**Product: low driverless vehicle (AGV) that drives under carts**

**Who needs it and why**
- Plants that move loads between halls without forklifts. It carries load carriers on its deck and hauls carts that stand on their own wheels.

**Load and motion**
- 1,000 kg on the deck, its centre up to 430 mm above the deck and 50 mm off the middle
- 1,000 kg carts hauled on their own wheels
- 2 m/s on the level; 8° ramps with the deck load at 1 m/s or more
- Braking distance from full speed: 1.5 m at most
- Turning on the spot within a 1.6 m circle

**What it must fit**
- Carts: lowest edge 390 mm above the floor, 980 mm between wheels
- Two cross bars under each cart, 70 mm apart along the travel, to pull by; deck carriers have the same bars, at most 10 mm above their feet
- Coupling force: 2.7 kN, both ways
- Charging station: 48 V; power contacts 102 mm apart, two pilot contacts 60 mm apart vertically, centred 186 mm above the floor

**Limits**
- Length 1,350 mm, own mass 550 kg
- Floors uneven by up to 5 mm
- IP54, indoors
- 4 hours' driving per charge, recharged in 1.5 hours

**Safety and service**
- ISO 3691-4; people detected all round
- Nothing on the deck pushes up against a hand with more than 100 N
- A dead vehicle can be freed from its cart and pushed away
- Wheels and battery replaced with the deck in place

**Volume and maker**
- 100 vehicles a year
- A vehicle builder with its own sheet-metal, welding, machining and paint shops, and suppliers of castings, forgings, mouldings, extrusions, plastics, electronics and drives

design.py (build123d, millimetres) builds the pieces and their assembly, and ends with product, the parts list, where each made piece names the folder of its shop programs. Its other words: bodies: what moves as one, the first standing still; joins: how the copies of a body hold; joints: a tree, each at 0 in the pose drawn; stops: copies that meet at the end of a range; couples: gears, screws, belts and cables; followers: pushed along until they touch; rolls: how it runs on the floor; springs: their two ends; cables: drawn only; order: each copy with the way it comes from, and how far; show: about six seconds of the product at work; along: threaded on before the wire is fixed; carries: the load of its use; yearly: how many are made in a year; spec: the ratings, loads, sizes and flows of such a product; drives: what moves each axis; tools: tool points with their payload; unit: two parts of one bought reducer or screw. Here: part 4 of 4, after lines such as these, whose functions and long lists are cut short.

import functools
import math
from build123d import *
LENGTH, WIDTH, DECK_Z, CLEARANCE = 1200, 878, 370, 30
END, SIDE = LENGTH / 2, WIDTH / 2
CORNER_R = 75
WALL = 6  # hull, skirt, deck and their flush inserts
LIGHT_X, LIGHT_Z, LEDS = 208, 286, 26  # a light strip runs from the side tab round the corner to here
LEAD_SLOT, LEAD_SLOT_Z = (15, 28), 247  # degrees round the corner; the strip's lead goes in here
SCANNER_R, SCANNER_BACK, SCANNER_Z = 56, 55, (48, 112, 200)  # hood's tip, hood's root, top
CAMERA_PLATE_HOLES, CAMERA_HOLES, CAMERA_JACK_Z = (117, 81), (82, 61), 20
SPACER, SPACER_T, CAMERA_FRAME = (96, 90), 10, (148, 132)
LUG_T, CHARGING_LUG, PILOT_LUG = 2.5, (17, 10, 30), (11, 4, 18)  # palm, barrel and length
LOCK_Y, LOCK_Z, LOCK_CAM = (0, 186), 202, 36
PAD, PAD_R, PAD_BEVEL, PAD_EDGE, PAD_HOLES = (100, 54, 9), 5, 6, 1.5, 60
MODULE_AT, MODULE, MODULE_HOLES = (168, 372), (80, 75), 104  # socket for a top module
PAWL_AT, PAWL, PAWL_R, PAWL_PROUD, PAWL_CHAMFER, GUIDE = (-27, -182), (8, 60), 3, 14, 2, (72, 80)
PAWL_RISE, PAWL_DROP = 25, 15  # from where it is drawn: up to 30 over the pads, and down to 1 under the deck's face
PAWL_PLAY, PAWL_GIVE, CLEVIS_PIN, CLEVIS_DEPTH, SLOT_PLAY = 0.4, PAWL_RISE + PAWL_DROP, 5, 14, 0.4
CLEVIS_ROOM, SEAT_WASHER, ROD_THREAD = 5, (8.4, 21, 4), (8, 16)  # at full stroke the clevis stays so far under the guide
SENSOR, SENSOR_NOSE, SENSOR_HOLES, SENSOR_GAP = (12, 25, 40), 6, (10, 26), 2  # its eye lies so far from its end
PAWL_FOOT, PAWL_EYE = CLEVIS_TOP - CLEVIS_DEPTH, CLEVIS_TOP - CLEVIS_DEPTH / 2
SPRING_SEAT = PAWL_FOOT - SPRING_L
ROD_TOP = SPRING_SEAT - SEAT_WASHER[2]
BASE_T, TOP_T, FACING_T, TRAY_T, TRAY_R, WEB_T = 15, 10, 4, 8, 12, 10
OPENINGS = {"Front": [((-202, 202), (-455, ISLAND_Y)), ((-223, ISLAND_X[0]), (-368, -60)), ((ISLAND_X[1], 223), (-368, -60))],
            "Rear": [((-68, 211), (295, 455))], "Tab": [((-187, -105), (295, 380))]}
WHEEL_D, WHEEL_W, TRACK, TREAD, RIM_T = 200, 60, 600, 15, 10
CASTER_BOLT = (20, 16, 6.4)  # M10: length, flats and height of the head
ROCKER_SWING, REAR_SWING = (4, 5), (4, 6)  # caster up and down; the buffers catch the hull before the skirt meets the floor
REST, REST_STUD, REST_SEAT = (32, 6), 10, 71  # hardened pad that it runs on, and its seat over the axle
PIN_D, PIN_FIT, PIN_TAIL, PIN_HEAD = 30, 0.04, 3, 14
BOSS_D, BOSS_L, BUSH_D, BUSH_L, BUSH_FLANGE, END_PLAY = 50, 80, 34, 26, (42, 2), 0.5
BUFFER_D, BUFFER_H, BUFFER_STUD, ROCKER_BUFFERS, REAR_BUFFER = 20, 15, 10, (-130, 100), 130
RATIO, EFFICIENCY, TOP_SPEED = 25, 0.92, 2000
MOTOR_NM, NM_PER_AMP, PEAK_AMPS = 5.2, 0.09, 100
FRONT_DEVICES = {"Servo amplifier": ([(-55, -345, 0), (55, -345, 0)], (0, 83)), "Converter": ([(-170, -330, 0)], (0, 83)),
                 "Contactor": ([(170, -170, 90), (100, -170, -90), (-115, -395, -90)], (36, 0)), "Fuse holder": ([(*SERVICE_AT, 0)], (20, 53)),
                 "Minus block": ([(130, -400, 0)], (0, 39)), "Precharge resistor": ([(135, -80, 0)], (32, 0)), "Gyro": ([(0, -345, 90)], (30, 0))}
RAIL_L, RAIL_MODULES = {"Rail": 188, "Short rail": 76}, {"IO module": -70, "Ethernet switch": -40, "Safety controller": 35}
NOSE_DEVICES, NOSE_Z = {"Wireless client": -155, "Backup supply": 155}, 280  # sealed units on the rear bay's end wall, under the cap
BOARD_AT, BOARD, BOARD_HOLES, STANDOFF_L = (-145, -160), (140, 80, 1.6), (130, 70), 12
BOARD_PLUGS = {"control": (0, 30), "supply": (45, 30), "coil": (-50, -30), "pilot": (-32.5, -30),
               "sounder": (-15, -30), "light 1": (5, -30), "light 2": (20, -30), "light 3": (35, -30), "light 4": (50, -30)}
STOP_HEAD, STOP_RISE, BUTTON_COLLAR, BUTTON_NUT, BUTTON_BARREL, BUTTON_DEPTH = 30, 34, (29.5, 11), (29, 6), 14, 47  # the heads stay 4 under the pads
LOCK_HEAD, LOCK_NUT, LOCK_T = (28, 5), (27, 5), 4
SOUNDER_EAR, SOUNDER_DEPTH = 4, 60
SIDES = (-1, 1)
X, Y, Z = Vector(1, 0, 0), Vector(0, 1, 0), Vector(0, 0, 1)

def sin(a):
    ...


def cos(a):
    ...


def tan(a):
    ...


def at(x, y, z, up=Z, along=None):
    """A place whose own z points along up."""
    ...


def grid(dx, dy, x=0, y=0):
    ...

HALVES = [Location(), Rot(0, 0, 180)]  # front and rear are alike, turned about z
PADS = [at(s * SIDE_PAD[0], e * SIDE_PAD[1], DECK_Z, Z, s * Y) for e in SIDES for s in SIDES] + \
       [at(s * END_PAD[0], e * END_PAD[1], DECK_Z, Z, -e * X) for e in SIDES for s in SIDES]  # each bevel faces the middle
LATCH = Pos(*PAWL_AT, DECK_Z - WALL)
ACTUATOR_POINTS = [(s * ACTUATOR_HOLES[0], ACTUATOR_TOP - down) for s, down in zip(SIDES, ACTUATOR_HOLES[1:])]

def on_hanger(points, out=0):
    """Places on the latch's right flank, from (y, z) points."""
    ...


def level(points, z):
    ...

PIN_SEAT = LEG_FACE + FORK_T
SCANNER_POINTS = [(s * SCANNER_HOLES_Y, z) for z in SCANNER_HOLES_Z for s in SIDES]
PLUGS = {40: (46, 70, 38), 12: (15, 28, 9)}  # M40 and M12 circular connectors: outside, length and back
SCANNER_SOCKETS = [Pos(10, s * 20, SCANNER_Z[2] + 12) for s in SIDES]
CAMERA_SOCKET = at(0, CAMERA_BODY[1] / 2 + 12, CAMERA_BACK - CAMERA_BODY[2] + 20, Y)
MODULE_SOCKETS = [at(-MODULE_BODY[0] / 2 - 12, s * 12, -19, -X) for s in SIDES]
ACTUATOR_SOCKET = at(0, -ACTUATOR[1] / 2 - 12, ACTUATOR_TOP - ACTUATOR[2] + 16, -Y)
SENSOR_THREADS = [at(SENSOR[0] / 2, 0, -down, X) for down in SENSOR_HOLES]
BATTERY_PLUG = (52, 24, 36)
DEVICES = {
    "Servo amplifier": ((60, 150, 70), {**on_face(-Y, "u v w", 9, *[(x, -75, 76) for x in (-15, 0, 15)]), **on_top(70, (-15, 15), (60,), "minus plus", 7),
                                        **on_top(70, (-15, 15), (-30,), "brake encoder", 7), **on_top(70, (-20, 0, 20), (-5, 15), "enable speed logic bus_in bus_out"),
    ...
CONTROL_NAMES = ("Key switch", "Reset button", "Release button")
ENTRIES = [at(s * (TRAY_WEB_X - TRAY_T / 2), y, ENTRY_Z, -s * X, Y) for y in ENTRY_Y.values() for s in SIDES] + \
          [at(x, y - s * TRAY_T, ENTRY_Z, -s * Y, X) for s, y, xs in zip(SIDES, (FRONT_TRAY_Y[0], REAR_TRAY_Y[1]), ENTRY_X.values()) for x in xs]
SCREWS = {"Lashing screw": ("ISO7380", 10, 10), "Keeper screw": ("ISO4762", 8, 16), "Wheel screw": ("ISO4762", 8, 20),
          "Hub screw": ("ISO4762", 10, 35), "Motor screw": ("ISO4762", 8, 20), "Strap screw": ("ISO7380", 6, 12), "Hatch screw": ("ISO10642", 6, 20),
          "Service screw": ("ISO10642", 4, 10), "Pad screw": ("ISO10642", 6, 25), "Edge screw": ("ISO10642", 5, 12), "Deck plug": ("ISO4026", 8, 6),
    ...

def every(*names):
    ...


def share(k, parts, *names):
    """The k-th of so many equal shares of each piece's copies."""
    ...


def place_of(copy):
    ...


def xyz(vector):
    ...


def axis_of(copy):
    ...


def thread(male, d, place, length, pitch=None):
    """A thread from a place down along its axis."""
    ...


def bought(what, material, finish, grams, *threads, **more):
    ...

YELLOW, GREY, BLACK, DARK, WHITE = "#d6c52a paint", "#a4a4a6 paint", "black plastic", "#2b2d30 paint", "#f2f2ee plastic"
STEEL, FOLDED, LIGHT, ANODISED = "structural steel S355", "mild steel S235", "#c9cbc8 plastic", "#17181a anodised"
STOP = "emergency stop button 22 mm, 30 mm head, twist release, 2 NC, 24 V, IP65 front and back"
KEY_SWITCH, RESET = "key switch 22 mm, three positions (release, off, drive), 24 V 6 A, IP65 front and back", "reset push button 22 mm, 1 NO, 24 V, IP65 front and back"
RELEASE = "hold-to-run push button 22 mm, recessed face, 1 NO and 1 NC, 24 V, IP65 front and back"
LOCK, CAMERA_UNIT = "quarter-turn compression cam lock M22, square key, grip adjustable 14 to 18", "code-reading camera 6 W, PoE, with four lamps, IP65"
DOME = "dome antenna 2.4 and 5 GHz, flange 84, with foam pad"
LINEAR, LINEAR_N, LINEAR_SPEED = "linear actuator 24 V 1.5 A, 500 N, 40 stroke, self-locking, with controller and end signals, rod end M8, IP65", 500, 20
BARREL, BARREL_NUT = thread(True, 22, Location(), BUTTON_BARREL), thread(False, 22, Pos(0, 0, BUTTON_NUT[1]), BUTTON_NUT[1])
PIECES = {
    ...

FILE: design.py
    "Antistatic strap": bought("antistatic drag strap 30 x 3", "rubber", "black rubber", 12),
    "Module socket": bought("flush socket with spring lid and gasket, 24 V and stop circuit, IP65", "PA6", BLACK, 190, *[thread(False, 4, Pos(0, s * MODULE_HOLES / 2), 8) for s in SIDES],
                            *[thread(True, 12, p, 8, 1) for p in MODULE_SOCKETS]),
    "Pawl actuator": bought(LINEAR, "aluminium", DARK, 520, *[thread(False, 5, p, 9) for p in on_hanger(ACTUATOR_POINTS)], thread(True, 12, ACTUATOR_SOCKET, 8, 1)),
    "Actuator rod": bought(LINEAR, "stainless steel 304", "steel", 115, thread(True, ROD_THREAD[0], Pos(0, 0, ROD_TOP + ROD_THREAD[1]), ROD_THREAD[1])),
    "Seat washer": bought("thick washer DIN 7349 8.4 x 21 x 4, A2", "stainless steel 304", "steel", 9),
    "Pawl sensor": bought("flat inductive safety sensor 24 V, 40 x 25 x 12, range 4, two outputs, IP67", "PA6", "#d8b820 plastic", 22, *[thread(False, 3, p, 8) for p in SENSOR_THREADS]),
    "Antenna": bought(DOME, "ASA", WHITE, 90), "Antenna pad": bought(DOME, "foam", LIGHT, 1),
    "Light strip": bought("flexible LED light strip 24 V 3 W, 18 x 6, diffused", "silicone", WHITE, 40),
    "Stop body": bought(STOP, "PA6", "#e8b020 plastic", 14, BARREL), "Stop head": bought(STOP, "PA6", "#b0141c plastic", 10),
    "Stop nut": bought(STOP, "PA6", LIGHT, 4, BARREL_NUT), "Stop contacts": bought(STOP, "PA6", LIGHT, 28),
    "Key switch body": bought(KEY_SWITCH, "PA6", BLACK, 14, BARREL), "Key switch face": bought(KEY_SWITCH, "zinc", "chrome", 12),
    "Key switch nut": bought(KEY_SWITCH, "PA6", LIGHT, 4, BARREL_NUT), "Key switch contacts": bought(KEY_SWITCH, "PA6", LIGHT, 28),
    "Reset button body": bought(RESET, "PA6", BLACK, 14, BARREL), "Reset button face": bought(RESET, "PC", "#1f56b0 plastic", 2),
    "Reset button nut": bought(RESET, "PA6", LIGHT, 4, BARREL_NUT), "Reset button contacts": bought(RESET, "PA6", LIGHT, 28),
    "Release button body": bought(RELEASE, "PA6", BLACK, 14, BARREL), "Release button face": bought(RELEASE, "PC", WHITE, 2),
    "Release button nut": bought(RELEASE, "PA6", LIGHT, 4, BARREL_NUT), "Release button contacts": bought(RELEASE, "PA6", LIGHT, 28),
    "Scanner": bought("safety laser scanner 275 degrees, 24 V 7 W", "aluminium", BLACK, 1450, *[thread(False, 5, at(-SCANNER_BACK, y, z, -X), 12) for y, z in SCANNER_POINTS],
                      *[thread(True, 12, p, 8, 1) for p in SCANNER_SOCKETS]),
    "Camera": bought(CAMERA_UNIT, "aluminium", BLACK, 520, *[thread(False, 4, p, SPACER_T) for p in level(grid(*CAMERA_HOLES), -WALL - SPACER_T)], thread(True, 12, CAMERA_SOCKET, 8, 1)),
    "Camera lamp": bought(CAMERA_UNIT, "PC", WHITE, 0.4),
    "Charging lug": bought("tubular cable lug 25 mm2, M8", "copper", "tin", 9), "Pilot lug": bought("ring cable lug 1.5 mm2, M5", "copper", "tin", 2),
    "Sounder": bought("horn sounder 24 V 5 W, 100 mm, IP65", "ABS", BLACK, 260),
    "Lock housing": bought(LOCK, "zinc", "chrome", 38, thread(True, 22, Location(), WALL + WEB_T - 0.1)), "Lock insert": bought(LOCK, "zinc", "chrome", 16),
    "Lock cam": bought(LOCK, "steel", "zinc steel", 24), "Hatch pin": bought("plain weld pin 6 x 10", "steel", "copper", 2),
    "Lock nut": bought(LOCK, "steel", "zinc steel", 10, thread(False, 22, Pos(0, 0, LOCK_NUT[1]), LOCK_NUT[1])),
    "Battery": bought("lithium battery pack 48 V 94 Ah 4.5 kWh, IP65, with protection board, thermistors and CAN", "steel", "#35608f paint", 45000),
    "Battery plug": bought("keyed, latching battery plug 160 A with pilot contacts, IP67", "PA6", "#3060c0 plastic", 140),
    "Wiring duct": bought("self-adhesive slotted wiring duct 60 x 44", "PVC", LIGHT, 100),
    "Isolator": bought("battery isolator switch 48 V 250 A, IP67", "PA6", "#b0141c plastic", 380),
    "Servo amplifier": bought("servo amplifier 48 V, 60 A, 100 A peak, with 24 V logic supply, brake output and release input, safe stop 1, safe torque off and passive encoder loop-through",
                              "aluminium", "aluminium", 1100),
    "Converter": bought("DC-DC converter 48 V to 24 V 10 A, common minus, with four current-limited outputs that reset themselves", "aluminium", "aluminium", 650),
    "Contactor": bought("DC contactor 48 V 200 A, coil 24 V, with mirror contact", "PA6", BLACK, 430),
    "Fuse holder": bought("fuse box 80 V with links of 125 A, 2 x 50 A, 10 A and 2 x 5 A under its lid", "PA6", BLACK, 620),
    "Minus block": bought("distribution terminal block 250 A", "PA6", "#3060c0 plastic", 260),
    "Precharge resistor": bought("precharge unit 48 V, resistor 22 ohm behind a relay with 24 V coil", "aluminium", "#c9a23a paint", 90),
    "Gyro": bought("gyro sensor 24 V, CAN", "aluminium", DARK, 80), "Computer": bought("compact fanless navigation computer 24 V 20 W", "aluminium", DARK, 550),
    **{name: bought(f"mounting rail EN 60715 35 x 7.5, {length} long", "steel", "zinc steel", round(0.35 * length)) for name, length in RAIL_L.items()},
    "Safety controller": bought("modular safety controller 24 V 10 W, 113 x 100 x 121, with speed monitor and supply for two encoders, timed safe outputs of 2 A and a second supply input, rail clip",
                                "PC", "#e8c020 plastic", 850),
    "IO module": bought("input and output module 24 V, 22.5 x 100 x 114, rail clip", "PC", LIGHT, 170),
    "Ethernet switch": bought("Ethernet switch 24 V, 6 ports with PoE, 30 x 120 x 95, rail clip", "PC", DARK, 380),
    "Wireless client": bought("wireless client 24 V, 4 antenna ports, 140 x 110 x 45, IP65", "aluminium", DARK, 700),
    "Terminal row": bought("fused terminal block 24 V, 8 ways with 5 x 20 links in levers, rail clip", "PA6", LIGHT, 190),
    "Backup supply": bought("DC backup unit 24 V 5 A with its own 1.2 Ah store, 130 x 110 x 70, IP65", "PC", LIGHT, 1400)}

HANDS = ("left", "right")
CORNERS = ("front left", "front right", "rear left", "rear right")
STOP_NAMES = ("front stop", "rear stop", "side stop")
MOTOR_PARTS = ("Motor case", "Motor cover", "Motor stator", "Motor brake", "Motor encoder", "Power socket", "Encoder socket")
HATCH_PARTS = every("Side hatch", "Hatch pocket", "Hatch pin", "Lock housing", "Lock nut") + share(2, 3, "Stop body", "Stop nut", "Stop contacts")

ROCKER_BUFFER_COPIES = [share(0, 3, "Buffer"), share(1, 3, "Buffer"), ["Buffer-5"], ["Buffer-6"]]
CASTER_ARMS = [f"{hand} {rocker}" for rocker in ("rocker", "rear rocker") for hand in HANDS]

BODIES = {"frame": every("Base plate"), "pawl": every("Actuator rod", "Seat washer", "Pawl clevis", "Clevis pin", "Pawl spring"), "bolt": every("Pawl"), "hatch": HATCH_PARTS,
          "front lock": share(0, 2, "Lock insert", "Lock cam"), "rear lock": share(1, 2, "Lock insert", "Lock cam"), "key": every("Key switch face"), "reset": every("Reset button face"),
          "release": every("Release button face"), **{name: share(k, 3, "Stop head") for k, name in enumerate(STOP_NAMES)}}
for k, hand in enumerate(HANDS):
    BODIES[f"{hand} rocker"] = share(k, 2, "Rocker", "Rest pad", "Gearbox case", "Hub screw", "Motor screw", "Motor plug", *MOTOR_PARTS) + [f"Signal plug-{k + 1}"]
    BODIES[f"{hand} rear rocker"] = share(k, 2, "Rear rocker", "Roller pin", "Roller race")
    BODIES[f"{hand} roller"] = share(k, 2, "Roller ring")
    BODIES[f"{hand} wheel"] = share(k, 2, "Wheel rim", "Wheel tyre", "Wheel screw", "Gearbox output")
    BODIES[f"{hand} rotor"] = share(k, 2, "Motor rotor", "Motor key", "Gearbox input")
for k, corner in enumerate(CORNERS):
    BODIES[CASTER_ARMS[k]] += share(k, 4, "Pivot boss", "Pivot bush", "Caster seat", "Caster plate", "Caster screw") + ROCKER_BUFFER_COPIES[k]
    BODIES[f"{corner} swivel"] = share(k, 4, "Caster fork")
    BODIES[f"{corner} caster"] = share(k, 4, "Caster hub", "Caster tyre")


def pairs(how, *lists):
    """Joins each copy of the first list to its share of the second."""
    return [[a, b[i * len(b) // len(first)], how] for first, b in zip(lists[::2], lists[1::2]) for i, a in enumerate(first)]


HULLS, WEBS, TRAYS = every("Front hull", "Rear hull"), every("Left web", "Right web"), every("Front tray", "Rear tray")
TRAY_WEBS, BAY_SEALS = every("Front tray web", "Rear tray web"), every(*[f"{name} seal" for name in OPENINGS])
JOINS = [
    # A side web lies flat on the hull and is welded along its lower edge and its ends only
    *pairs("weld", every("Skirt"), every("Base plate"), every("Skirt"), every("Waist plate"), HULLS, every("Waist plate"), HULLS[:1], HULLS[1:], WEBS, HULLS,
           TRAYS, WEBS[:1], TRAYS, WEBS[1:], TRAY_WEBS, TRAYS, TRAYS, every("Battery tray"), TRAYS + WEBS + TRAY_WEBS + every("Lifting socket", "Facing plate", "Pawl well"), every("Top plate"),
           every("Pawl well", "Bay well"), TRAYS, every("Well floor"), every("Bay well"), every("Cross member"), every("Battery tray"),
           every("Fork seat"), TRAYS[:1], every("Camera frame", "Weld stud"), HULLS[:1], every("Cap block"), HULLS, every("Cover strip"), HULLS + HULLS[::-1],
           every("Pivot boss"), every("Rocker", "Rear rocker"), every("Caster seat"), every("Rocker", "Rear rocker"),
           every("Service ring"), every("Deck"), every("Hatch pocket", "Hatch pin"), every("Side hatch")),
    *pairs("press", every("Pivot bush"), every("Pivot boss"), every("Fork dowel"), every("Pivot fork"), every("Clevis pin"), every("Pawl clevis"), every("Roller pin"), every("Rear rocker")),
    *pairs("overmould", every("Pad"), every("Pad insert")), *pairs("snap", every("Cable entry"), TRAY_WEBS + TRAYS[:1] + TRAYS),
    # The standoffs clinch into the panel, and the sleeves' knurls bite 0.3 into the carrier; both are drawn plain
    *pairs("press", every("Standoff"), every("Front panel"), every("Carrier sleeve"), every("Contact carrier")),
    *pairs("glue", every("Hatch window"), every("Deck hatch"), every("Wiring duct"), WEBS, BAY_SEALS, every("Top plate"), every("Edge strip"), TRAYS,
           every("Light strip")[::2], every("Left light carrier"), every("Light strip")[1::2], every("Right light carrier")),
    *pairs("clamp", every(*RAIL_MODULES), every("Rail"), every("Terminal row"), every("Short rail")),
    *pairs("press", every("Battery plug"), every("Battery"))]  # the plug slides in by hand and is kept by its own latch


def joint(name, kind, on, copy, axis=None, **more):
    """A joint that moves the body of its name about or along a copy's axis."""
    return {"name": name, "type": kind, "on": on, "moves": name, "at": xyz(place_of(copy).position), "axis": xyz(axis or axis_of(copy)), **more}


# The rockers are set by the floor under their wheels, which also presses each roller onto its pad; lifted, they hang on their stops
JOINTS = [joint("pawl", "slide", "frame", "Actuator rod-1", -Z, range=[-PAWL_RISE, PAWL_DROP]), joint("bolt", "slide", "pawl", "Pawl-1", -Z, range=[0, PAWL_GIVE]),
          joint("hatch", "slide", "frame", "Side hatch-1", range=[0, 120], comes_out=True, after={"front lock": 90, "rear lock": 90}),
          joint("front lock", "hinge", "hatch", "Lock cam-1", X, range=[0, 90], holds_by=["Lock cam-1", "Lock housing-1"]),
          joint("rear lock", "hinge", "hatch", "Lock cam-2", -X, range=[0, 90], holds_by=["Lock cam-2", "Lock housing-2"]),
          joint("key", "hinge", "frame", "Key switch face-1", range=[-90, 90]),
          *[joint(name, "slide", "frame", f"{name.capitalize()} button face-1", -Y, range=[0, 4]) for name in ("reset", "release")],
          *[joint(name, "slide", on, f"Stop head-{k + 1}", -axis_of(f"Stop head-{k + 1}"), range=[0, 5]) for k, (name, on) in enumerate(zip(STOP_NAMES, ("frame", "frame", "hatch")))]]
for k, hand in enumerate(HANDS):
    JOINTS += [joint(f"{hand} rocker", "hinge", "frame", f"Rocker-{k + 1}", range=[-ROCKER_SWING[0], ROCKER_SWING[1]], holds_by="load"),
               joint(f"{hand} rear rocker", "hinge", "frame", f"Rear rocker-{k + 1}", range=[-REAR_SWING[1], REAR_SWING[0]], holds_by="load"),
               joint(f"{hand} roller", "hinge", f"{hand} rear rocker", f"Roller ring-{k + 1}"),
               joint(f"{hand} wheel", "hinge", f"{hand} rocker", f"Wheel tyre-{k + 1}", X), joint(f"{hand} rotor", "hinge", f"{hand} rocker", f"Motor rotor-{k + 1}")]
for k, (corner, on) in enumerate(zip(CORNERS, CASTER_ARMS)):
    JOINTS += [joint(f"{corner} swivel", "hinge", on, f"Caster fork-{k + 1}"), joint(f"{corner} caster", "hinge", f"{corner} swivel", f"Caster hub-{k + 1}")]

STOPS_AT = [*[{"joint": "pawl", "at": end, "between": ["Actuator rod-1", "Pawl actuator-1"]} for end in (-PAWL_RISE, PAWL_DROP)],
            *[{"joint": "bolt", "at": end, "between": ["Pawl-1", "Clevis pin-1"]} for end in (0, PAWL_GIVE)],
            *[{"joint": f"{hand} rocker", "at": s * swing, "between": [buffer, "Front tray-1"]} for k, hand in enumerate(HANDS)
              for s, swing, buffer in zip(SIDES, ROCKER_SWING, ROCKER_BUFFER_COPIES[k])]]


# ---- Order of assembly

def put(names, way=None, travel=0):
    names = [names] if isinstance(names, str) else names
    return [{"put": names, **({"from": xyz(way), "travel": travel} if way else {})}]


def lead(names, *moves):
    return [{"put": [names] if isinstance(names, str) else names, "path": [xyz(move) for move in moves]}]


def fit(names, travel=None, way=1):
    """Each copy comes in along its own axis; those that point the same way share a step."""
    steps = {}
    for copy in names:
        steps.setdefault(tuple(xyz(way * axis_of(copy))), []).append(copy)
    return [step for axis, alike in steps.items() for step in put(alike, axis, travel or SCREWS[alike[0].rsplit("-", 1)[0]][2] + 2)]


def group(name, *steps):
    return [{"group": name, "steps": sum(steps, [])}]


def button(name, k=1):
    """The body goes through its panel; nut and contacts follow from behind."""
    face = "head" if name == "Stop" else "face"
    nut, back = f"{name} nut-{k}", axis_of(f"{name} nut-{k}")
    return (fit([f"{name} body-{k}", f"{name} {face}-{k}"], BUTTON_BARREL + 2) + (fit([nut], BUTTON_BARREL) if name == "Stop" else lead(nut, 30 * back, 150 * Z))
            + fit([f"{name} contacts-{k}"], 10, -1))


def caster(k):
    """The wheels are swivelled aside to tighten the two bolts over them."""
    bolts, out = share(k, 4, "Caster screw"), CASTER_BOLT[0] + 0.5
    return put(share(k, 4, "Caster plate", "Caster fork", "Caster hub", "Caster tyre"), -Z, 40) + fit(bolts[:2], out) + lead(bolts[2:], -out * Z, 60 * Y, -100 * Z)


def pivot(k):
    """Boss, bushes, fork, pin and keeper go together on the bench."""
    axis = axis_of(f"Pivot pin-{k + 1}")
    return (fit(share(k, 4, "Pivot boss"), BOSS_L) + fit(share(k, 4, "Pivot bush"), BUSH_L + 2) + fit(ROCKER_BUFFER_COPIES[k], BUFFER_STUD + 2)
            + group(f"fork {k + 1}", put(share(k, 4, "Pivot fork")), put(share(k, 4, "Fork dowel"), Z, 20)) + put(f"@fork {k + 1}", Z, 80)
            + group(f"pin {k + 1}", put(share(k, 4, "Pivot pin")), put(share(k, 4, "Keeper"), Z, 10)) + put(f"@pin {k + 1}", axis, 2 * PIN_SEAT + PIN_TAIL + 1)
            + fit(share(k, 4, "Keeper screw")))


def unit_in(k, name):
    """A whole unit rises onto its two dowels and is held by four screws from below; it comes out the same way for a new tyre."""
    return put(f"@{name} unit", -Z, 220) + fit(share(k, 4, "Fork screw"), 200)


def rocker_unit(k):
    hand, out = HANDS[k], SIDES[k] * X

    def its(*names):
        return share(k, 2, *names)

    return group(
        f"{hand} unit", put(its("Rocker")), put(share(k, 4, "Caster seat"), -out, 30), pivot(k), fit(its("Rest pad"), REST_STUD + 2),
        put(its("Gearbox case", "Gearbox output", "Gearbox input"), -out, 100), fit(its("Hub screw")), put(its("Wheel rim", "Wheel tyre"), out, 60), fit(its("Wheel screw")),
        group(f"{hand} motor", put(its("Motor rotor", *MOTOR_PARTS)), put(its("Motor key"), -X, 10)), put(f"@{hand} motor", -Y, 45), fit(its("Motor screw")),
        fit(its("Motor plug") + [f"Signal plug-{k + 1}"], 10), caster(k)) + unit_in(k, hand)


def rear_unit(k):
    """It goes in before the drive unit, whose pad then rises under its roller."""
    name, out = f"{HANDS[k]} rear", SIDES[k] * X
    return group(f"{name} unit", put(share(k, 2, "Rear rocker")), put(share(k + 2, 4, "Caster seat"), -out, 30), pivot(k + 2),
                 put(share(k, 2, "Roller race", "Roller ring"), -Y, 40), put(share(k, 2, "Roller pin"), out, 30), caster(k + 2)) + unit_in(k + 2, name)


def end_fittings(k):
    out = SIDES[k] * Y
    diagonal = Plane(place_of(f"Scanner-{k + 1}")).x_dir

    def its(*names):
        return share(k, 2, *names)

    return (put(its("Left light carrier", "Right light carrier"), Z, 120) + fit(its("Light screw")) + put(its("Light strip"), Z, 100)
            + group(f"scanner {k + 1}", put(its("Scanner")), put(its("Scanner bracket"), -diagonal, 20), fit(its("Scanner screw"))) + put(f"@scanner {k + 1}", diagonal, 220)
            + fit(its("Bracket screw")) + fit([f"Signal plug-{2 * k + i}" for i in (3, 4)], 10)
            + put(its("Scanner cover"), diagonal, 120) + fit(its("Cover screw")) + put(its("Scanner guard"), -Z, 40) + fit(its("Long guard screw")) + fit(its("Guard screw")))


def cap(k):
    """Each antenna is bolted to the cap by its outer screw; the inner one goes through both into the carrier."""
    screws = share(k, 2, "Antenna screw")
    return (put(share(k, 2, "Left cap carrier", "Right cap carrier"), Z, 60) + fit(share(k, 2, "Shelf screw"))
            + group(f"cap {k + 1}", put(share(k, 2, "End cap")), *[fit(share(2 * k + i, 4, "Antenna", "Antenna pad"), 12) for i in (0, 1)],
                    fit(screws[::2]), fit(share(k, 2, "Antenna nut"), 8), fit(share(k, 2, "Cap sleeve"), 6), button("Stop", k + 1))
            + put(f"@cap {k + 1}", Z, 130) + fit(share(k, 2, "Cap screw")) + fit(screws[1::2]))


def pad(k):
    return group(f"pad {k + 1}", put(f"Pad insert-{k + 1}"), put(f"Pad-{k + 1}", Z, 10)) + put(f"@pad {k + 1}", Z, 20)


def tray_unit(name, *under):
    return group(name, put(f"{name.capitalize()}-1"), *[put(every(piece), -Z, 20) for piece in under]) + put(f"@{name}", Z, 240)


def entry_in(k):
    """A cable entry comes down through its bay's opening and is pushed into its wall."""
    here, way = ENTRIES[k].position, axis_of(f"Cable entry-{k + 1}")
    aside = [-150 * Y] if k < 2 else [20 * X] if here.X == 0 else []
    return lead(f"Cable entry-{k + 1}", (abs(here.X) - 50 if k in (2, 3) else 70) * way, *aside, 110 * Z)


ORDER = [
    *put("Base plate-1"), *put(every("Skirt"), Z, 30), *put("Waist plate-1", Z, 20), *put(HULLS[0], Z, 20), *put(HULLS[1], Z, 220),
    *put(every("Cover strip", "Camera frame", "Cap block"), Z, 220), *fit(every("Weld stud"), 20), *put(WEBS, Z, 150),
    *tray_unit("front tray", "Fork seat"), *tray_unit("rear tray", "Bay well", "Well floor"), *put(TRAY_WEBS + every("Pawl well"), Z, 130),
    *tray_unit("battery tray", "Cross member"),
    *group("top plate", put("Top plate-1"), put("Facing plate-1", Z, 20), put(every("Lifting socket"), -Z, 20)), *put("@top plate", Z, 30),
    *fit(every("Lashing screw")), *fit(every("Module plug"), 16), *[step for k in range(len(ENTRIES)) for step in entry_in(k)],
    {"put": every("Edge strip"), "in_place": "threaded"},  # fed through its window from the reel and pushed onto the edge
    *lead("Sounder-1", 14 * X, -11 * Z, 40 * X, -60 * Y, 150 * X, -240 * Z), *fit(every("Sounder nut"), 12),
    *[step for s, duct in zip(SIDES, every("Wiring duct")) for step in lead(duct, -5 * s * X, 12 * Z, -260 * s * X, 80 * Z)],
    *lead("Isolator-1", -92 * X, -20 * Y - 53 * Z, -170 * X), *fit(every("Isolator screw"), 240),
    *group("side hatch", put("Side hatch-1"), put(every("Hatch pocket", "Hatch pin"), X, 10), button("Stop", 3), fit(every("Lock housing", "Lock insert"), 25), fit(every("Lock nut"), 20)),
    *put("@side hatch", -X, 120), *lead("Lock cam-1", 130 * X, -250 * Z), *lead("Lock cam-2", 105 * X, -LOCK_Y[1] * Y, -250 * Z),
    *rear_unit(0), *rear_unit(1), *rocker_unit(0), *rocker_unit(1),
    *fit(every("Antistatic strap"), 20, -1), *fit(every("Strap screw")),
    *group("front plate", put("Front panel-1"), put(every("Standoff"), -Z, 15), put(every(*FRONT_DEVICES), Z, 20), fit(every("Device screw")),
           put("Interface board-1", Z, 20), fit(every("Board screw"))), *put("@front plate", Z, 140), *fit(every("Panel screw")),
    *lead("Rail-1", 100 * Z, 40 * X, 120 * Z), *put("Short rail-1", Z, 140), *fit(every("Rail screw")), *lead("IO module-1", 10 * Z, 30 * X, 210 * Z),
    *put(every("Ethernet switch", "Safety controller", "Terminal row"), Z, 220), *lead(every(*NOSE_DEVICES), 30 * Y, 150 * Z), *fit(every("Nose screw")),
    *put("Computer-1", Z, 140), *fit(every("Computer screw")), *end_fittings(0), *end_fittings(1),
    *group("camera", put(every("Camera", "Camera lamp")), put("Camera spacer-1", -Y, 10), put("Camera plate-1", -Y, 10), fit(every("Camera screw"))), *put("@camera", -Y, 100),
    *fit(every("Plate screw")), *fit(["Signal plug-7"], 10),
    *group("contacts", put("Contact carrier-1"), fit(every("Carrier sleeve"), 14), fit(every("Charging contact", "Pilot contact"), 25),
           fit(every("Charging lug", "Pilot lug"), 10), fit(every("Contact washer", "Pilot washer"), 10), fit(every("Contact bolt", "Pilot bolt"))),
    *put("@contacts", -Y, 30), *fit(every("Carrier screw")), *[step for name in CONTROL_NAMES for step in button(name)], *cap(0), *cap(1),
    *group("latch", put("Pawl guide-1"), group("sprung bolt", put(every("Pawl actuator", "Actuator rod")), put("Seat washer-1", Z, 20), put("Pawl clevis-1", Z, 15),
                                               put("Pawl spring-1", Z, 80), put("Pawl-1", Z, 20), put("Clevis pin-1", X, 20)), put("@sprung bolt", -Z, 65),
           group("hanger", put("Actuator hanger-1"), put(every("Pawl sensor"), -X, 10), fit(every("Sensor screw"))), put("@hanger", X, 30), fit(every("Hanger screw"))),
    *put("@latch", Z, 290), *fit(every("Guide screw")), *lead("Signal plug-8", -110 * Y, 80 * X, -140 * Z),
    *put(BAY_SEALS, Z, 20), *fit(every("Edge bush"), 12),
    *group("deck", put("Deck-1"), put(every("Service ring", "Module socket"), -Z, 20), fit(every("Insert screw")), fit(every("Deck plug")), fit(every("Signal plug")[8:], 10)),
    *put("@deck", Z, 70), *fit(every("Edge screw")), *[step for k in range(len(PADS)) for step in pad(k)], *fit(every("Pad screw")),
    *put("Service gasket-1", Z, 20), *put("Service cover-1", Z, 20), *fit(every("Service screw")),
    *fit(every("Key screw")), *put("Battery-1", Z, 200), *fit(every("Battery screw")), *fit(every("Battery plug"), 12),
    *group("deck hatch", put("Deck hatch-1"), put("Hatch window-1", -Z, 15), fit(every("Hatch plug"))), *put("@deck hatch", Z, 20), *fit(every("Hatch screw"))]

# ---- Cables

RED, BLUE, ORANGE, GREEN, VIOLET, AMBER, SHEATH, COAX = (f"{c} plastic" for c in ("#b42020", "#2040a0", "#e07818", "#2f8f46", "#6a3d9a", "#d8b820", "#8a8d90", "#202020"))
BEND, FLEX_BEND = 3.3, 7.5  # bend radius in cable diameters, at rest and where a cable moves
LOOP_Y, LOOP_Z, LOOP_LEAD, CORE_PITCH = -550, (170, 310), 40, 11  # the motor leads' free loop in the nose


def terminal(copy, name):
    return place_of(copy) * DEVICES[copy.rsplit("-", 1)[0]][1][name][0]


def board(name, shift=0):
    return place_of("Interface board-1") * Pos(BOARD_PLUGS[name][0] + shift, BOARD_PLUGS[name][1], BOARD[2])


def battery(pole):
    return place_of("Battery plug-1") * at(15 * pole, BATTERY_PLUG[1] / 2, 17, Y)


def lug(name, k):
    palm, tube, length = CHARGING_LUG if name == "Charging" else PILOT_LUG
    return place_of(f"{name} lug-{k}") * at(0, length, tube / 2 + 0.5, Y)


def light(k):
    a, r = sum(LEAD_SLOT) / 2, CORNER_R - WALL / 2
    return HALVES[(k - 1) // 2] * at(SIDES[(k - 1) % 2] * (SIDE - CORNER_R + r * sin(a)), CORNER_R - END - r * cos(a), LIGHT_Z + 0.3, -Z)


def tail(copy, z):
    """The end of a piece's own axis."""
    return place_of(copy) * at(0, 0, z, Z if z > 0 else -Z)


def plug(k):
    return tail(f"Signal plug-{k}", PLUGS[12][1] - 8)


def sensor(k):
    return tail(f"Pawl sensor-{k}", SENSOR_NOSE - SENSOR[2])


def motor_pin(k, across, up=0):
    back = tail(f"Motor plug-{k}", PLUGS[40][1] - 8)
    return Pos(across * Z.cross(Plane(back).z_dir) + up * Z) * back


def cable(d, finish, start, end, *corners, body="frame", loop=0):
    """Straight runs between two terminals, with a round bend at each corner. It ends on the body named, after a loop of so many wide bends."""
    points = [start.position, *map(Vector, corners), end.position]
    ways = [(b - a).normalized() for a, b in zip(points, points[1:])]
    through = [("frame", points[0], ways[0])]
    for k, (corner, before, after) in enumerate(zip(points[1:], ways, ways[1:])):
        reach = (FLEX_BEND if k >= len(corners) - loop else BEND) * d * tan(before.get_angle(after) / 2)
        on = body if loop and k == len(corners) - 1 else "frame"
        through += [(on, p, way) for p, way in ((corner - reach * before, before), (corner + reach * after, after)) if min((p - q).length for q in (through[-1][1], points[-1])) > 1]
    return {"d": d, "finish": finish, "through": [[on, xyz(p), xyz(way)] for on, p, way in through + [(body, points[-1], ways[-1])]]}

def motor_lead(k, d, finish, start, end, x, *corners, inset=0):
    """Leaves the bay's front wall at x, turns down in the nose and runs back free under the tray, 450 mm in all, to the motor on its rocker."""
    loop = [(x, LOOP_Y + inset, z) for z in (LOOP_Z[1] - inset, LOOP_Z[0] + inset)] + [(end * Pos(0, 0, LOOP_LEAD)).position]
    return cable(d, finish, start, end, *corners, *loop, body=f"{HANDS[k - 1]} rocker", loop=len(loop))


# Supply rails
#   48 V, 125 A fused: battery, isolator, main fuse, two contactors in series, then a 50 A link and 10 mm2 to each amplifier.
#   48 V, 5 A fused at both ends: the precharge unit bridges both contactors while its relay is held, and only until they close.
#   48 V, 94 A charge: large contacts, third contactor, main fuse. The pilot contacts carry no voltage of the vehicle's: the charger reads a coding
#     resistor on them and answers with 24 V. Only then, and at a standstill, does the safety controller close that contactor.
#   24 V, 10 A: converter, from the 10 A link, with a self-resetting output for each of terminal row, interface board and both amplifiers. The board's fuse
#     resets itself too, so every 24 V link stands in the terminal row, under the deck hatch. An amplifier's logic and brake output stay on through a stop.
#   24 V, 5 A backup: only through the key, in its release position, to the safety controller's second supply input.
# Loads
#   Each motor (58 A; 100 A for 2 s at most): its amplifier, by three orange cores and an M40 plug, which also carries the brake (24 V, 0.8 A).
#   Each encoder (0.1 A): fed by the safety controller, through the speed lead, the amplifier's passive loop-through and the green lead, so that it also counts on the backup supply.
#     Its signals reach the amplifier and, unchanged, that controller, which watches speed and direction and picks the scanners' fields.
#   Three stop buttons, two scanners, module socket, reset, key switch, release button and both pawl sensors: safety controller, which also feeds scanners and sensors.
#   Pawl actuator (24 V, 1.5 A): its supply and both commands are safe outputs of that controller.
#   Sounder, four light strips and the precharge relay: MOSFETs of the interface board, driven by the IO module. Pilot contacts: through that board to the IO module.
#   Amplifiers, battery and gyro: CAN, whose cable also feeds the gyro.
# Stops
#   A stop button or a scanner cuts the pawl at once and starts safe stop 1: the motors brake on a watched ramp, 1.7 m/s2 on the level (1.18 m from top speed, friction 0.41)
#     and 0.5 m/s2 on a slope or with the bolt up, as a cart adds no grip. At the standstill the enable lines drop and the brakes close; a button also drops both contactors, whose mirror contacts bar the reset if one is welded.
#   The brakes close on turning wheels only if that ramp is missed or the supply fails. The scanners then keep their last field until the reset.
#   The speed is held to 0.8 m/s unless the lower pawl sensor proves the bolt down.
#   The release works only with the key at release, no stop latched, both of its contacts changed over and the wheels under 0.3 m/s; the scanners don't bar it.
#     Held, it first draws the bolt down, which takes 2 s, and then lifts the brakes by two safe outputs. The backup supply feeds both through that controller.
# Ready-made leads enter the two sealed bays through split entries, whose grommets also grip them. The bays shed their heat through trays and deck.
CABLES = [
    # 48 V, 25 mm2: battery, isolator, main fuse, both drive contactors, and the charging branch
    cable(10, RED, battery(-1), terminal("Isolator-1", "in"), (-262, 105, 335), (-282, 85, 335), (-337, 85, 335), (-337, 165, 335), (-267, 165, 335)),
    cable(10, RED, terminal("Isolator-1", "out"), terminal("Fuse holder-1", "in"), (-267, 195, 310), (-337, 195, 310), (-337, -80, 310), (156, -80, 310)),
    cable(10, BLUE, battery(1), terminal("Minus block-1", "battery"), (-307, 135, 335), (-307, 135, 265), (-307, -30, 265), (-307, -60, 295), (-307, -110, 295),
          (15, -110, 295), (55, -110, 310), (120, -110, 310), (120, -305, 310), (130, -345, 295)),
    cable(10, RED, terminal("Fuse holder-1", "out"), terminal("Contactor-1", "in")),
    cable(10, RED, terminal("Contactor-1", "out"), terminal("Contactor-2", "in"), (170, -110, 295), (100, -110, 295)),
    cable(10, RED, terminal("Contactor-2", "out"), terminal("Fuse holder-1", "feed"), (100, -275, 295)),
    cable(10, RED, terminal("Fuse holder-1", "charge"), terminal("Contactor-3", "in"), (-115, -256, 263), (-115, -335, 295)),
    cable(10, RED, terminal("Contactor-3", "out"), lug("Charging", 1), (-115, -586, 295), (-51, -586, 240)),
    cable(10, BLUE, terminal("Minus block-1", "charge"), lug("Charging", 2), (130, -586, 295), (51, -586, 240)),
    # 48 V, 10 mm2 to the amplifiers; 2.5 mm2 to converter and precharge unit
    cable(7, RED, terminal("Fuse holder-1", "left"), terminal("Servo amplifier-1", "plus"), (45, -285, 335), (25, -285, 355), (-40, -285, 355)),
    cable(7, RED, terminal("Fuse holder-1", "right"), terminal("Servo amplifier-2", "plus"), (20, -300, 335), (20, -235, 335), (70, -235, 335), (70, -285, 335)),
    cable(7, BLUE, terminal("Minus block-1", "left"), terminal("Servo amplifier-1", "minus"), (130, -400, 335), (130, -335, 335), (-70, -335, 335), (-70, -285, 335)),
    cable(7, BLUE, terminal("Minus block-1", "right"), terminal("Servo amplifier-2", "minus"), (115, -400, 350), (115, -255, 350), (40, -255, 350), (40, -285, 320)),
    cable(4, RED, terminal("Fuse holder-1", "converter"), terminal("Converter-1", "plus"), (170, -390, 335), (155, -390, 320), (-185, -390, 320)),
    cable(4, BLUE, terminal("Minus block-1", "tap"), terminal("Converter-1", "minus"), (145, -400, 315), (145, -360, 315), (-155, -360, 315), (-155, -390, 315)),
    cable(4, RED, terminal("Fuse holder-1", "resistor_in"), terminal("Precharge resistor-1", "in"), (180, -360, 335), (180, -360, 285), (135, -360, 285),
          (135, -80, 285)),
    cable(4, RED, terminal("Precharge resistor-1", "out"), terminal("Fuse holder-1", "resistor_out"), (150, -80, 315), (210, -80, 315), (210, -360, 315),
          (190, -360, 335)),
    # Motors, three screened cores of 16 mm2 each; brakes and encoders
    *[motor_lead(k, 9, ORANGE, terminal(f"Servo amplifier-{k}", core), motor_pin(k, i * CORE_PITCH), terminal(f"Servo amplifier-{k}", core).position.X)
      for k in (1, 2) for i, core in zip((-1, 0, 1), "uvw")],
    motor_lead(1, 7, GREEN, terminal("Servo amplifier-1", "encoder"), plug(1), -85, (-40, -375, 355), (-40, -425, 355), (-85, -425, 310)),
    motor_lead(2, 7, GREEN, terminal("Servo amplifier-2", "encoder"), plug(2), 85, (70, -375, 325), (40, -375, 355), (40, -425, 355), (85, -425, 310)),
    motor_lead(1, 5, ORANGE, terminal("Servo amplifier-1", "brake"), motor_pin(1, 0, 10), -85, (-70, -375, 330), (-120, -375, 330), (-120, -440, 330), (-85, -440, 295),
               inset=15),
    motor_lead(2, 5, ORANGE, terminal("Servo amplifier-2", "brake"), motor_pin(2, 0, 10), 85, (40, -375, 320), (40, -395, 340), (85, -395, 340), (85, -440, 295),
               inset=15),
    # 24 V, two cores each; the module socket's leads lie in a loop, so that the deck lifts 150 to be unplugged
    cable(7, SHEATH, terminal("Terminal row-1", "feed"), terminal("Converter-1", "rail"), (-170, 310, 340), (235, 310, 340), (235, 355, 295), (305, 355, 295),
          (330, 355, 270), (330, 295, 270), (370, 295, 310), (370, -125, 310), (250, -125, 310), (230, -125, 330), (-185, -125, 330), (-185, -270, 330)),
    cable(5, SHEATH, terminal("Converter-1", "board"), board("supply"), (-155, -270, 305), (-155, -165, 305), (-155, -165, 265), (-155, -135, 265), (-175, -115, 265)),
    cable(4, SHEATH, terminal("Converter-1", "left"), terminal("Servo amplifier-1", "logic"), (-185, -360, 330), (-70, -360, 330), (-60, -350, 330), (-35, -350, 330)),
    cable(4, SHEATH, terminal("Converter-1", "right"), terminal("Servo amplifier-2", "logic"), (-155, -360, 300), (-155, -350, 310), (-155, -350, 335), (75, -350, 335)),
    cable(4, SHEATH, terminal("Terminal row-1", "safety"), terminal("Safety controller-1", "supply"), (-155, 310, 325), (25, 310, 325), (25, 350, 325)),
    cable(4, SHEATH, terminal("Terminal row-1", "computer"), terminal("Computer-1", "supply"), (-120, 370, 305), (120, 370, 305), (185, 435, 305), (185, 435, 250)),
    cable(4, SHEATH, terminal("Terminal row-1", "io"), terminal("IO module-1", "supply"), (-120, 310, 315), (-70, 310, 315), (-70, 335, 290)),
    cable(4, SHEATH, terminal("Terminal row-1", "switch"), terminal("Ethernet switch-1", "supply"), (-135, 310, 320), (-80, 310, 320), (-65, 325, 320), (-40, 325, 295)),
    cable(4, SHEATH, terminal("Terminal row-1", "wireless"), terminal("Wireless client-1", "supply"), (-155, 370, 340), (-75, 450, 340), (-45, 450, 310), (-45, 535, 310),
          (-110, 535, 310), (-130, 535, 290)),
    cable(4, SHEATH, terminal("Terminal row-1", "backup"), terminal("Backup supply-1", "supply"), (-170, 370, 310), (-140, 400, 310), (0, 400, 310), (0, 475, 310),
          (85, 560, 310), (105, 560, 290)),
    cable(4, SHEATH, terminal("Terminal row-1", "module"), plug(9), (-135, 370, 345), (60, 370, 345), (60, 330, 345), (-55, 330, 345), (-55, 360, 345)),
    cable(5, SHEATH, terminal("Backup supply-1", "key"), Pos(0, 0, 15) * tail("Key switch contacts-1", -BUTTON_DEPTH), (130, 565, 290), (-90, 565, 290), (-120, 535, 290),
          (-120, 535, 255)),
    # Stop circuit, two channels each; the lead to the side hatch hangs in a loop
    cable(4.5, AMBER, terminal("Safety controller-1", "front_stop"), tail("Stop contacts-1", -BUTTON_DEPTH), (-15, 330, 310), (-15, 300, 310), (-210, 300, 310),
          (-225, 300, 295), (-250, 325, 295), (-285, 325, 295), (-345, 265, 295), (-375, 265, 325), (-375, -485, 325), (-35, -485, 325), (-25, -485, 315), (0, -485, 315),
          (0, -509, 315)),
    cable(4.5, AMBER, terminal("Safety controller-1", "rear_stop"), tail("Stop contacts-2", -BUTTON_DEPTH), (45, 410, 300), (30, 410, 315), (30, 430, 335), (30, 455, 310),
          (30, 480, 310), (30, 480, 345), (0, 480, 345), (0, 480, 315), (0, 509, 315)),
    cable(4.5, AMBER, terminal("Safety controller-1", "side_stop"), place_of("Stop contacts-3") * at(5, 19, 10 - BUTTON_DEPTH, Y), (-15, 350, 305), (-15, 365, 320),
          (-240, 365, 320), (-240, 340, 295), (-355, 340, 295), (-355, 340, 260), (-355, 160, 260), (-355, 160, 135), (-355, 125, 135), (-355, 125, 215), (-355, 84, 215),
          body="hatch"),
    cable(6, AMBER, terminal("Safety controller-1", "front_scanner"), plug(3), (85, 330, 320), (125, 370, 320), (150, 370, 295), (375, 370, 295), (375, -540, 295),
          (350, -540, 270)),
    cable(6, AMBER, terminal("Safety controller-1", "rear_scanner"), plug(5), (-15, 410, 315), (-175, 410, 315), (-200, 385, 315), (-230, 385, 315), (-250, 385, 295),
          (-350, 385, 295), (-350, 540, 295)),
    cable(5, AMBER, terminal("Safety controller-1", "key"), tail("Key switch contacts-1", -BUTTON_DEPTH), (25, 410, 315), (-10, 445, 315), (-30, 445, 295),
          (-30, 480, 295), (-30, 535, 240), (-120, 535, 240)),
    cable(4, AMBER, terminal("Safety controller-1", "reset"), tail("Reset button contacts-1", -BUTTON_DEPTH), (25, 390, 320), (25, 450, 320), (0, 450, 295), (0, 480, 295),
          (0, 535, 240)),
    cable(4, AMBER, terminal("Safety controller-1", "module"), plug(10), (65, 390, 320), (65, 415, 345), (-55, 415, 345), (-55, 384, 345)),
    cable(4.5, AMBER, terminal("Safety controller-1", "first_coil"), terminal("Contactor-1", "coil"), (65, 330, 310), (95, 300, 310), (120, 325, 310), (355, 325, 310),
          (370, 325, 325), (370, -140, 325), (370, -140, 295), (205, -140, 295), (185, -140, 315), (185, -170, 315)),
    cable(4.5, AMBER, terminal("Safety controller-1", "second_coil"), terminal("Contactor-2", "coil"), (85, 390, 330), (85, 340, 330), (230, 340, 330), (250, 340, 310),
          (380, 340, 310), (380, -170, 310), (195, -170, 310), (185, -170, 320), (85, -170, 320)),
    cable(4.5, AMBER, terminal("Safety controller-1", "charge_coil"), terminal("Contactor-3", "coil"), (-15, 390, 300), (-225, 390, 300), (-225, 390, 270),
          (-225, 355, 270), (-250, 355, 295), (-375, 355, 295), (-375, -115, 295), (-375, -130, 310), (-375, -155, 310), (-195, -155, 310), (-195, -175, 330),
          (-195, -395, 330), (-130, -395, 330)),
    cable(4.5, AMBER, terminal("Safety controller-1", "left_enable"), terminal("Servo amplifier-1", "enable"), (5, 390, 330), (-180, 390, 330), (-230, 340, 330),
          (-250, 340, 310), (-385, 340, 310), (-385, -170, 310), (-105, -170, 310), (-105, -330, 310), (-105, -350, 330), (-75, -350, 330)),
    cable(4.5, AMBER, terminal("Safety controller-1", "right_enable"), terminal("Servo amplifier-2", "enable"), (5, 410, 325), (-210, 410, 325), (-225, 410, 310),
          (-250, 385, 310), (-390, 385, 310), (-390, -480, 310), (-115, -480, 310), (-115, -385, 310), (10, -385, 310), (35, -385, 335), (35, -350, 335)),
    cable(4.5, AMBER, terminal("Safety controller-1", "left_speed"), terminal("Servo amplifier-1", "speed"), (5, 330, 325), (-65, 400, 325), (-235, 400, 325),
          (-250, 400, 310), (-355, 400, 310), (-370, 400, 325), (-370, -125, 325), (-370, -125, 295), (-85, -125, 295), (-85, -125, 325), (-85, -320, 325),
          (-55, -320, 325), (-55, -350, 325)),
    cable(4.5, AMBER, terminal("Safety controller-1", "right_speed"), terminal("Servo amplifier-2", "speed"), (65, 350, 300), (100, 350, 335), (120, 370, 335),
          (145, 370, 310), (360, 370, 310), (375, 370, 325), (375, -155, 325), (375, -155, 295), (80, -155, 295), (80, -155, 325), (80, -325, 325), (55, -350, 325)),
    # Brake release, and the pawl with its two sensors
    cable(4, AMBER, terminal("Safety controller-1", "release"), tail("Release button contacts-1", -BUTTON_DEPTH), (45, 390, 310), (45, 480, 310), (45, 535, 255),
          (-165, 535, 255), (-180, 535, 240)),
    cable(4, AMBER, terminal("Safety controller-1", "brakes"), terminal("Servo amplifier-1", "release_in"), (85, 350, 295), (85, 385, 295), (370, 385, 295),
          (370, 385, 330), (370, -155, 330), (350, -155, 310), (170, -155, 310), (155, -155, 325), (20, -155, 325), (20, -295, 325), (-50, -295, 325), (-65, -310, 325)),
    cable(4, AMBER, terminal("Servo amplifier-1", "release_out"), terminal("Servo amplifier-2", "release_in"), (-45, -310, 325), (45, -310, 325)),
    cable(5, AMBER, terminal("Safety controller-1", "pawl"), plug(8), (45, 350, 310), (45, 385, 310), (280, 385, 310), (300, 385, 330), (325, 385, 305), (400, 310, 305),
          (400, -480, 305), (400, -480, 255), (0, -480, 255), (0, -480, 205), (0, -290, 205), (0, -290, 103), (-27, -263, 103)),
    cable(4, AMBER, terminal("Safety controller-1", "pawl_up"), sensor(1), (25, 330, 295), (50, 305, 295), (70, 325, 295), (370, 325, 295), (370, 305, 315),
          (400, 305, 315), (400, -490, 315), (400, -490, 245), (-15, -490, 245), (-15, -490, 210), (-15, -204.5, 210)),
    cable(4, AMBER, terminal("Safety controller-1", "pawl_down"), sensor(2), (45, 330, 310), (70, 355, 310), (390, 355, 310), (405, 355, 295), (405, -478, 295),
          (405, -478, 245), (15, -478, 245), (15, -478, 210), (15, -130, 210), (-15, -130, 210), (-15, -159.5, 210)),
    # Ethernet, which also feeds the camera; CAN; antennas
    cable(4.5, GREEN, terminal("Ethernet switch-1", "front_scanner"), plug(4), (-40, 340, 295), (340, 340, 295), (365, 340, 270), (390, 340, 295), (390, -510, 295),
          (390, -510, 255), (380, -510, 245)),
    cable(4.5, GREEN, terminal("Ethernet switch-1", "rear_scanner"), plug(6), (-40, 415, 295), (-270, 415, 295), (-285, 415, 280), (-380, 510, 280)),
    cable(4.5, GREEN, terminal("Ethernet switch-1", "camera"), plug(7), (-40, 385, 295), (-235, 385, 295), (-250, 370, 295), (-405, 370, 295), (-405, -535, 295),
          (-405, -535, 265), (-290, -535, 265)),
    cable(4.5, GREEN, terminal("Ethernet switch-1", "safety"), terminal("Safety controller-1", "lan"), (-40, 355, 310), (-40, 335, 330), (-10, 335, 330), (5, 350, 330)),
    cable(4.5, GREEN, terminal("Ethernet switch-1", "computer"), terminal("Computer-1", "lan"), (-40, 370, 300), (90, 370, 300), (155, 435, 300), (155, 435, 250)),
    cable(4.5, GREEN, terminal("Ethernet switch-1", "wireless"), terminal("Wireless client-1", "lan"), (-40, 400, 295), (-15, 425, 295), (-15, 525, 295), (-15, 540, 310),
          (-85, 540, 310), (-105, 540, 290)),
    cable(4.5, VIOLET, terminal("Computer-1", "bus"), terminal("Servo amplifier-1", "bus_in"), (125, 435, 250), (-190, 435, 250), (-190, 355, 250), (-250, 355, 310),
          (-370, 355, 310), (-370, 315, 270), (-370, 290, 295), (-370, -140, 295), (-75, -140, 295), (-75, -140, 340), (-75, -330, 340)),
    cable(4.5, VIOLET, terminal("Servo amplifier-1", "bus_out"), terminal("Servo amplifier-2", "bus_in"), (-55, -330, 325), (35, -330, 325)),
    cable(4.5, VIOLET, terminal("Servo amplifier-2", "bus_out"), terminal("Gyro-1", "bus"), (55, -330, 330), (55, -365, 330), (0, -365, 330), (0, -345, 310)),
    cable(4.5, VIOLET, terminal("Computer-1", "battery"), battery(0), (140, 445, 250), (-240, 445, 250), (-240, 400, 295), (-280, 400, 295), (-295, 400, 280),
          (-295, 245, 280), (-295, 245, 310), (-257, 245, 310), (-257, 145, 310), (-257, 120, 335)),
    cable(4.5, VIOLET, terminal("Computer-1", "io"), terminal("IO module-1", "bus"), (170, 435, 250), (170, 435, 290), (170, 395, 290), (-45, 395, 290), (-70, 370, 290)),
    cable(3, COAX, terminal("Wireless client-1", "antenna_1"), tail("Antenna-1", -10), (-180, 545, 315), (-210, 545, 315), (-220, 545, 305), (-380, 385, 305),
          (-380, -475, 305), (-305, -550, 305)),
    cable(3, COAX, terminal("Wireless client-1", "antenna_2"), tail("Antenna-2", -10), (-130, 550, 315), (215, 550, 315), (380, 385, 315), (380, 385, 295),
          (380, -550, 295), (305, -550, 295)),
    cable(3, COAX, terminal("Wireless client-1", "antenna_3"), tail("Antenna-3", -10), (-105, 545, 315), (-105, 565, 295), (290, 565, 295), (305, 550, 295)),
    cable(3, COAX, terminal("Wireless client-1", "antenna_4"), tail("Antenna-4", -10), (-205, 535, 315), (-220, 550, 315), (-220, 550, 295), (-305, 550, 295)),
    # Interface board
    cable(6, SHEATH, terminal("IO module-1", "board"), board("control"), (-70, 405, 310), (-170, 405, 310), (-250, 325, 310), (-375, 325, 310), (-375, -95, 310),
          (-175, -95, 310), (-175, -160, 310)),
    cable(4, SHEATH, board("coil"), terminal("Precharge resistor-1", "coil"), (-115, -210, 285), (-115, -80, 285), (120, -80, 285)),
    cable(3, SHEATH, board("pilot", -2.5), lug("Pilot", 1), (-115, -195, 270), (-100, -195, 285), (-100, -195, 300), (-100, -450, 300), (-100, -460, 310),
          (-100, -575, 310), (-30, -575, 240), (0, -575, 240), (0, -575, 200), (0, -589, 186)),
    cable(3, SHEATH, board("pilot", 2.5), lug("Pilot", 2), (-115, -190, 265), (-85, -190, 295), (-85, -450, 295), (-40, -450, 295), (-40, -520, 295), (-40, -520, 250),
          (0, -520, 250), (0, -589, 250)),
    cable(4, SHEATH, board("sounder"), tail("Sounder-1", -SOUNDER_DEPTH), (-115, -175, 275), (-245, -175, 275), (-245, -155, 295), (-400, -155, 295), (-400, -285, 295),
          (-400, -285, 178), (-355, -285, 178), (-355, -252, 178)),
    cable(4, SHEATH, board("light 1"), light(1), (-115, -155, 265), (-130, -170, 265), (-235, -170, 265), (-235, -170, 295), (-380, -170, 295), (-380, -530, 295),
          (-380, -555, 270), (-380, -568, 270), (-390, -592, 270)),
    cable(4, SHEATH, board("light 2"), light(2), (-115, -140, 255), (-75, -140, 295), (-75, -265, 295), (100, -265, 295), (100, -550, 295), (125, -550, 270),
          (380, -550, 270), (380, -568, 270), (390, -592, 270)),
    cable(4, SHEATH, board("light 3"), light(3), (-115, -125, 265), (245, -125, 265), (245, -125, 295), (355, -125, 295), (380, -125, 320), (380, 485, 320),
          (380, 535, 270), (380, 568, 270), (390, 592, 270)),
    cable(4, SHEATH, board("light 4"), light(4), (-115, -110, 265), (-245, -110, 265), (-245, -80, 295), (-290, -80, 295), (-290, -55, 320), (-380, -55, 320),
          (-380, 485, 320), (-380, 535, 270), (-380, 568, 270), (-390, 592, 270)),
]

WHEEL_TURN = 360 / (math.pi * WHEEL_D)  # degrees a millimetre

product = {
    "name": "Low underride cart AGV",
    "yearly": 100,
    "pieces": PIECES,
    "bodies": BODIES,
    "joins": JOINS,
    "joints": JOINTS,
    "stops": STOPS_AT,
    "followers": [{"joint": f"{hand} rear rocker", "between": share(k, 2, "Roller ring", "Rest pad"), "toward": 1} for k, hand in enumerate(HANDS)],
    "springs": [{"copy": "Pawl spring-1", "from": ["pawl", xyz((LATCH * Pos(0, 0, SPRING_SEAT)).position)], "to": ["bolt", xyz((LATCH * Pos(0, 0, PAWL_FOOT)).position)]}],
    "couples": [{"follows": f"{hand} rotor", "drive": f"{hand} wheel", "ratio": s * RATIO, "between": share(k, 2, "Gearbox input", "Gearbox output"), "unit": True}
                for k, (s, hand) in enumerate(zip(SIDES, HANDS))],
    # A wheel gives its rated torque up to 1.1 m/s, at which the ramp is climbed; the top speed is for the level.
    "drives": [*[{"joint": f"{hand} wheel", "by": share(k, 2, "Motor stator", "Motor rotor"), "rated": round(MOTOR_NM * RATIO * EFFICIENCY), "peak": round(PEAK_AMPS * NM_PER_AMP * RATIO * EFFICIENCY),
                  "speed": round(TOP_SPEED * WHEEL_TURN), "brake": True} for k, hand in enumerate(HANDS)],
               {"joint": "pawl", "by": every("Pawl actuator", "Actuator rod"), "rated": LINEAR_N, "peak": LINEAR_N, "speed": LINEAR_SPEED, "brake": True}],
    # The rated load rides on the pads, where the pawl locks its carrier. Its centre lies up to 430 over the deck and 50 off the middle, and ramps of 8 degrees
    # may begin and end sharply. A cart on its own wheels adds no grip: it is drawn on level floors only, at 0.8 m/s, and stops in 0.6 m.
    "tools": [{"on": "Deck-1", "at": [0, 0, DECK_Z + PAD[2]], "payload_kg": 1000}],
    # It also steers and turns on the spot, by the difference of its two wheels
    "rolls": {"along": [0, -1, 0], "wheels": [[f"{hand} wheel", f"Wheel tyre-{k + 1}"] for k, hand in enumerate(HANDS)]
              + [[f"{corner} caster", *share(k, 4, "Caster tyre")] for k, corner in enumerate(CORNERS)]},
    "carries": [{"on": every("Pad"), "newtons": 9810}],
    "cables": CABLES,
    "order": ORDER,
    "show": [{"move": {"pawl": PAWL_DROP}, "seconds": 0.75}, {"move": {"roll": 700}, "seconds": 1.6}, {"move": {"pawl": -PAWL_RISE}, "seconds": 2},
             {"move": {"roll": 550, **{f"{corner} swivel": 180 for corner in CORNERS}}, "seconds": 0.8}, {"move": {"roll": 0}, "seconds": 1.4}],
    "spec": {"size": [None, WIDTH, None], "grams": 480000, "volts": 48, "ip": 54,
             "loads": [{"on": "Pawl-1", "newtons": 2700, "way": [0, 1, 0], "at": [PAWL_AT[0], PAWL_AT[1] - PAWL[1] / 2, DECK_Z + PAWL_PROUD / 2]}]},  # the rated load on the deck, in a stop
}
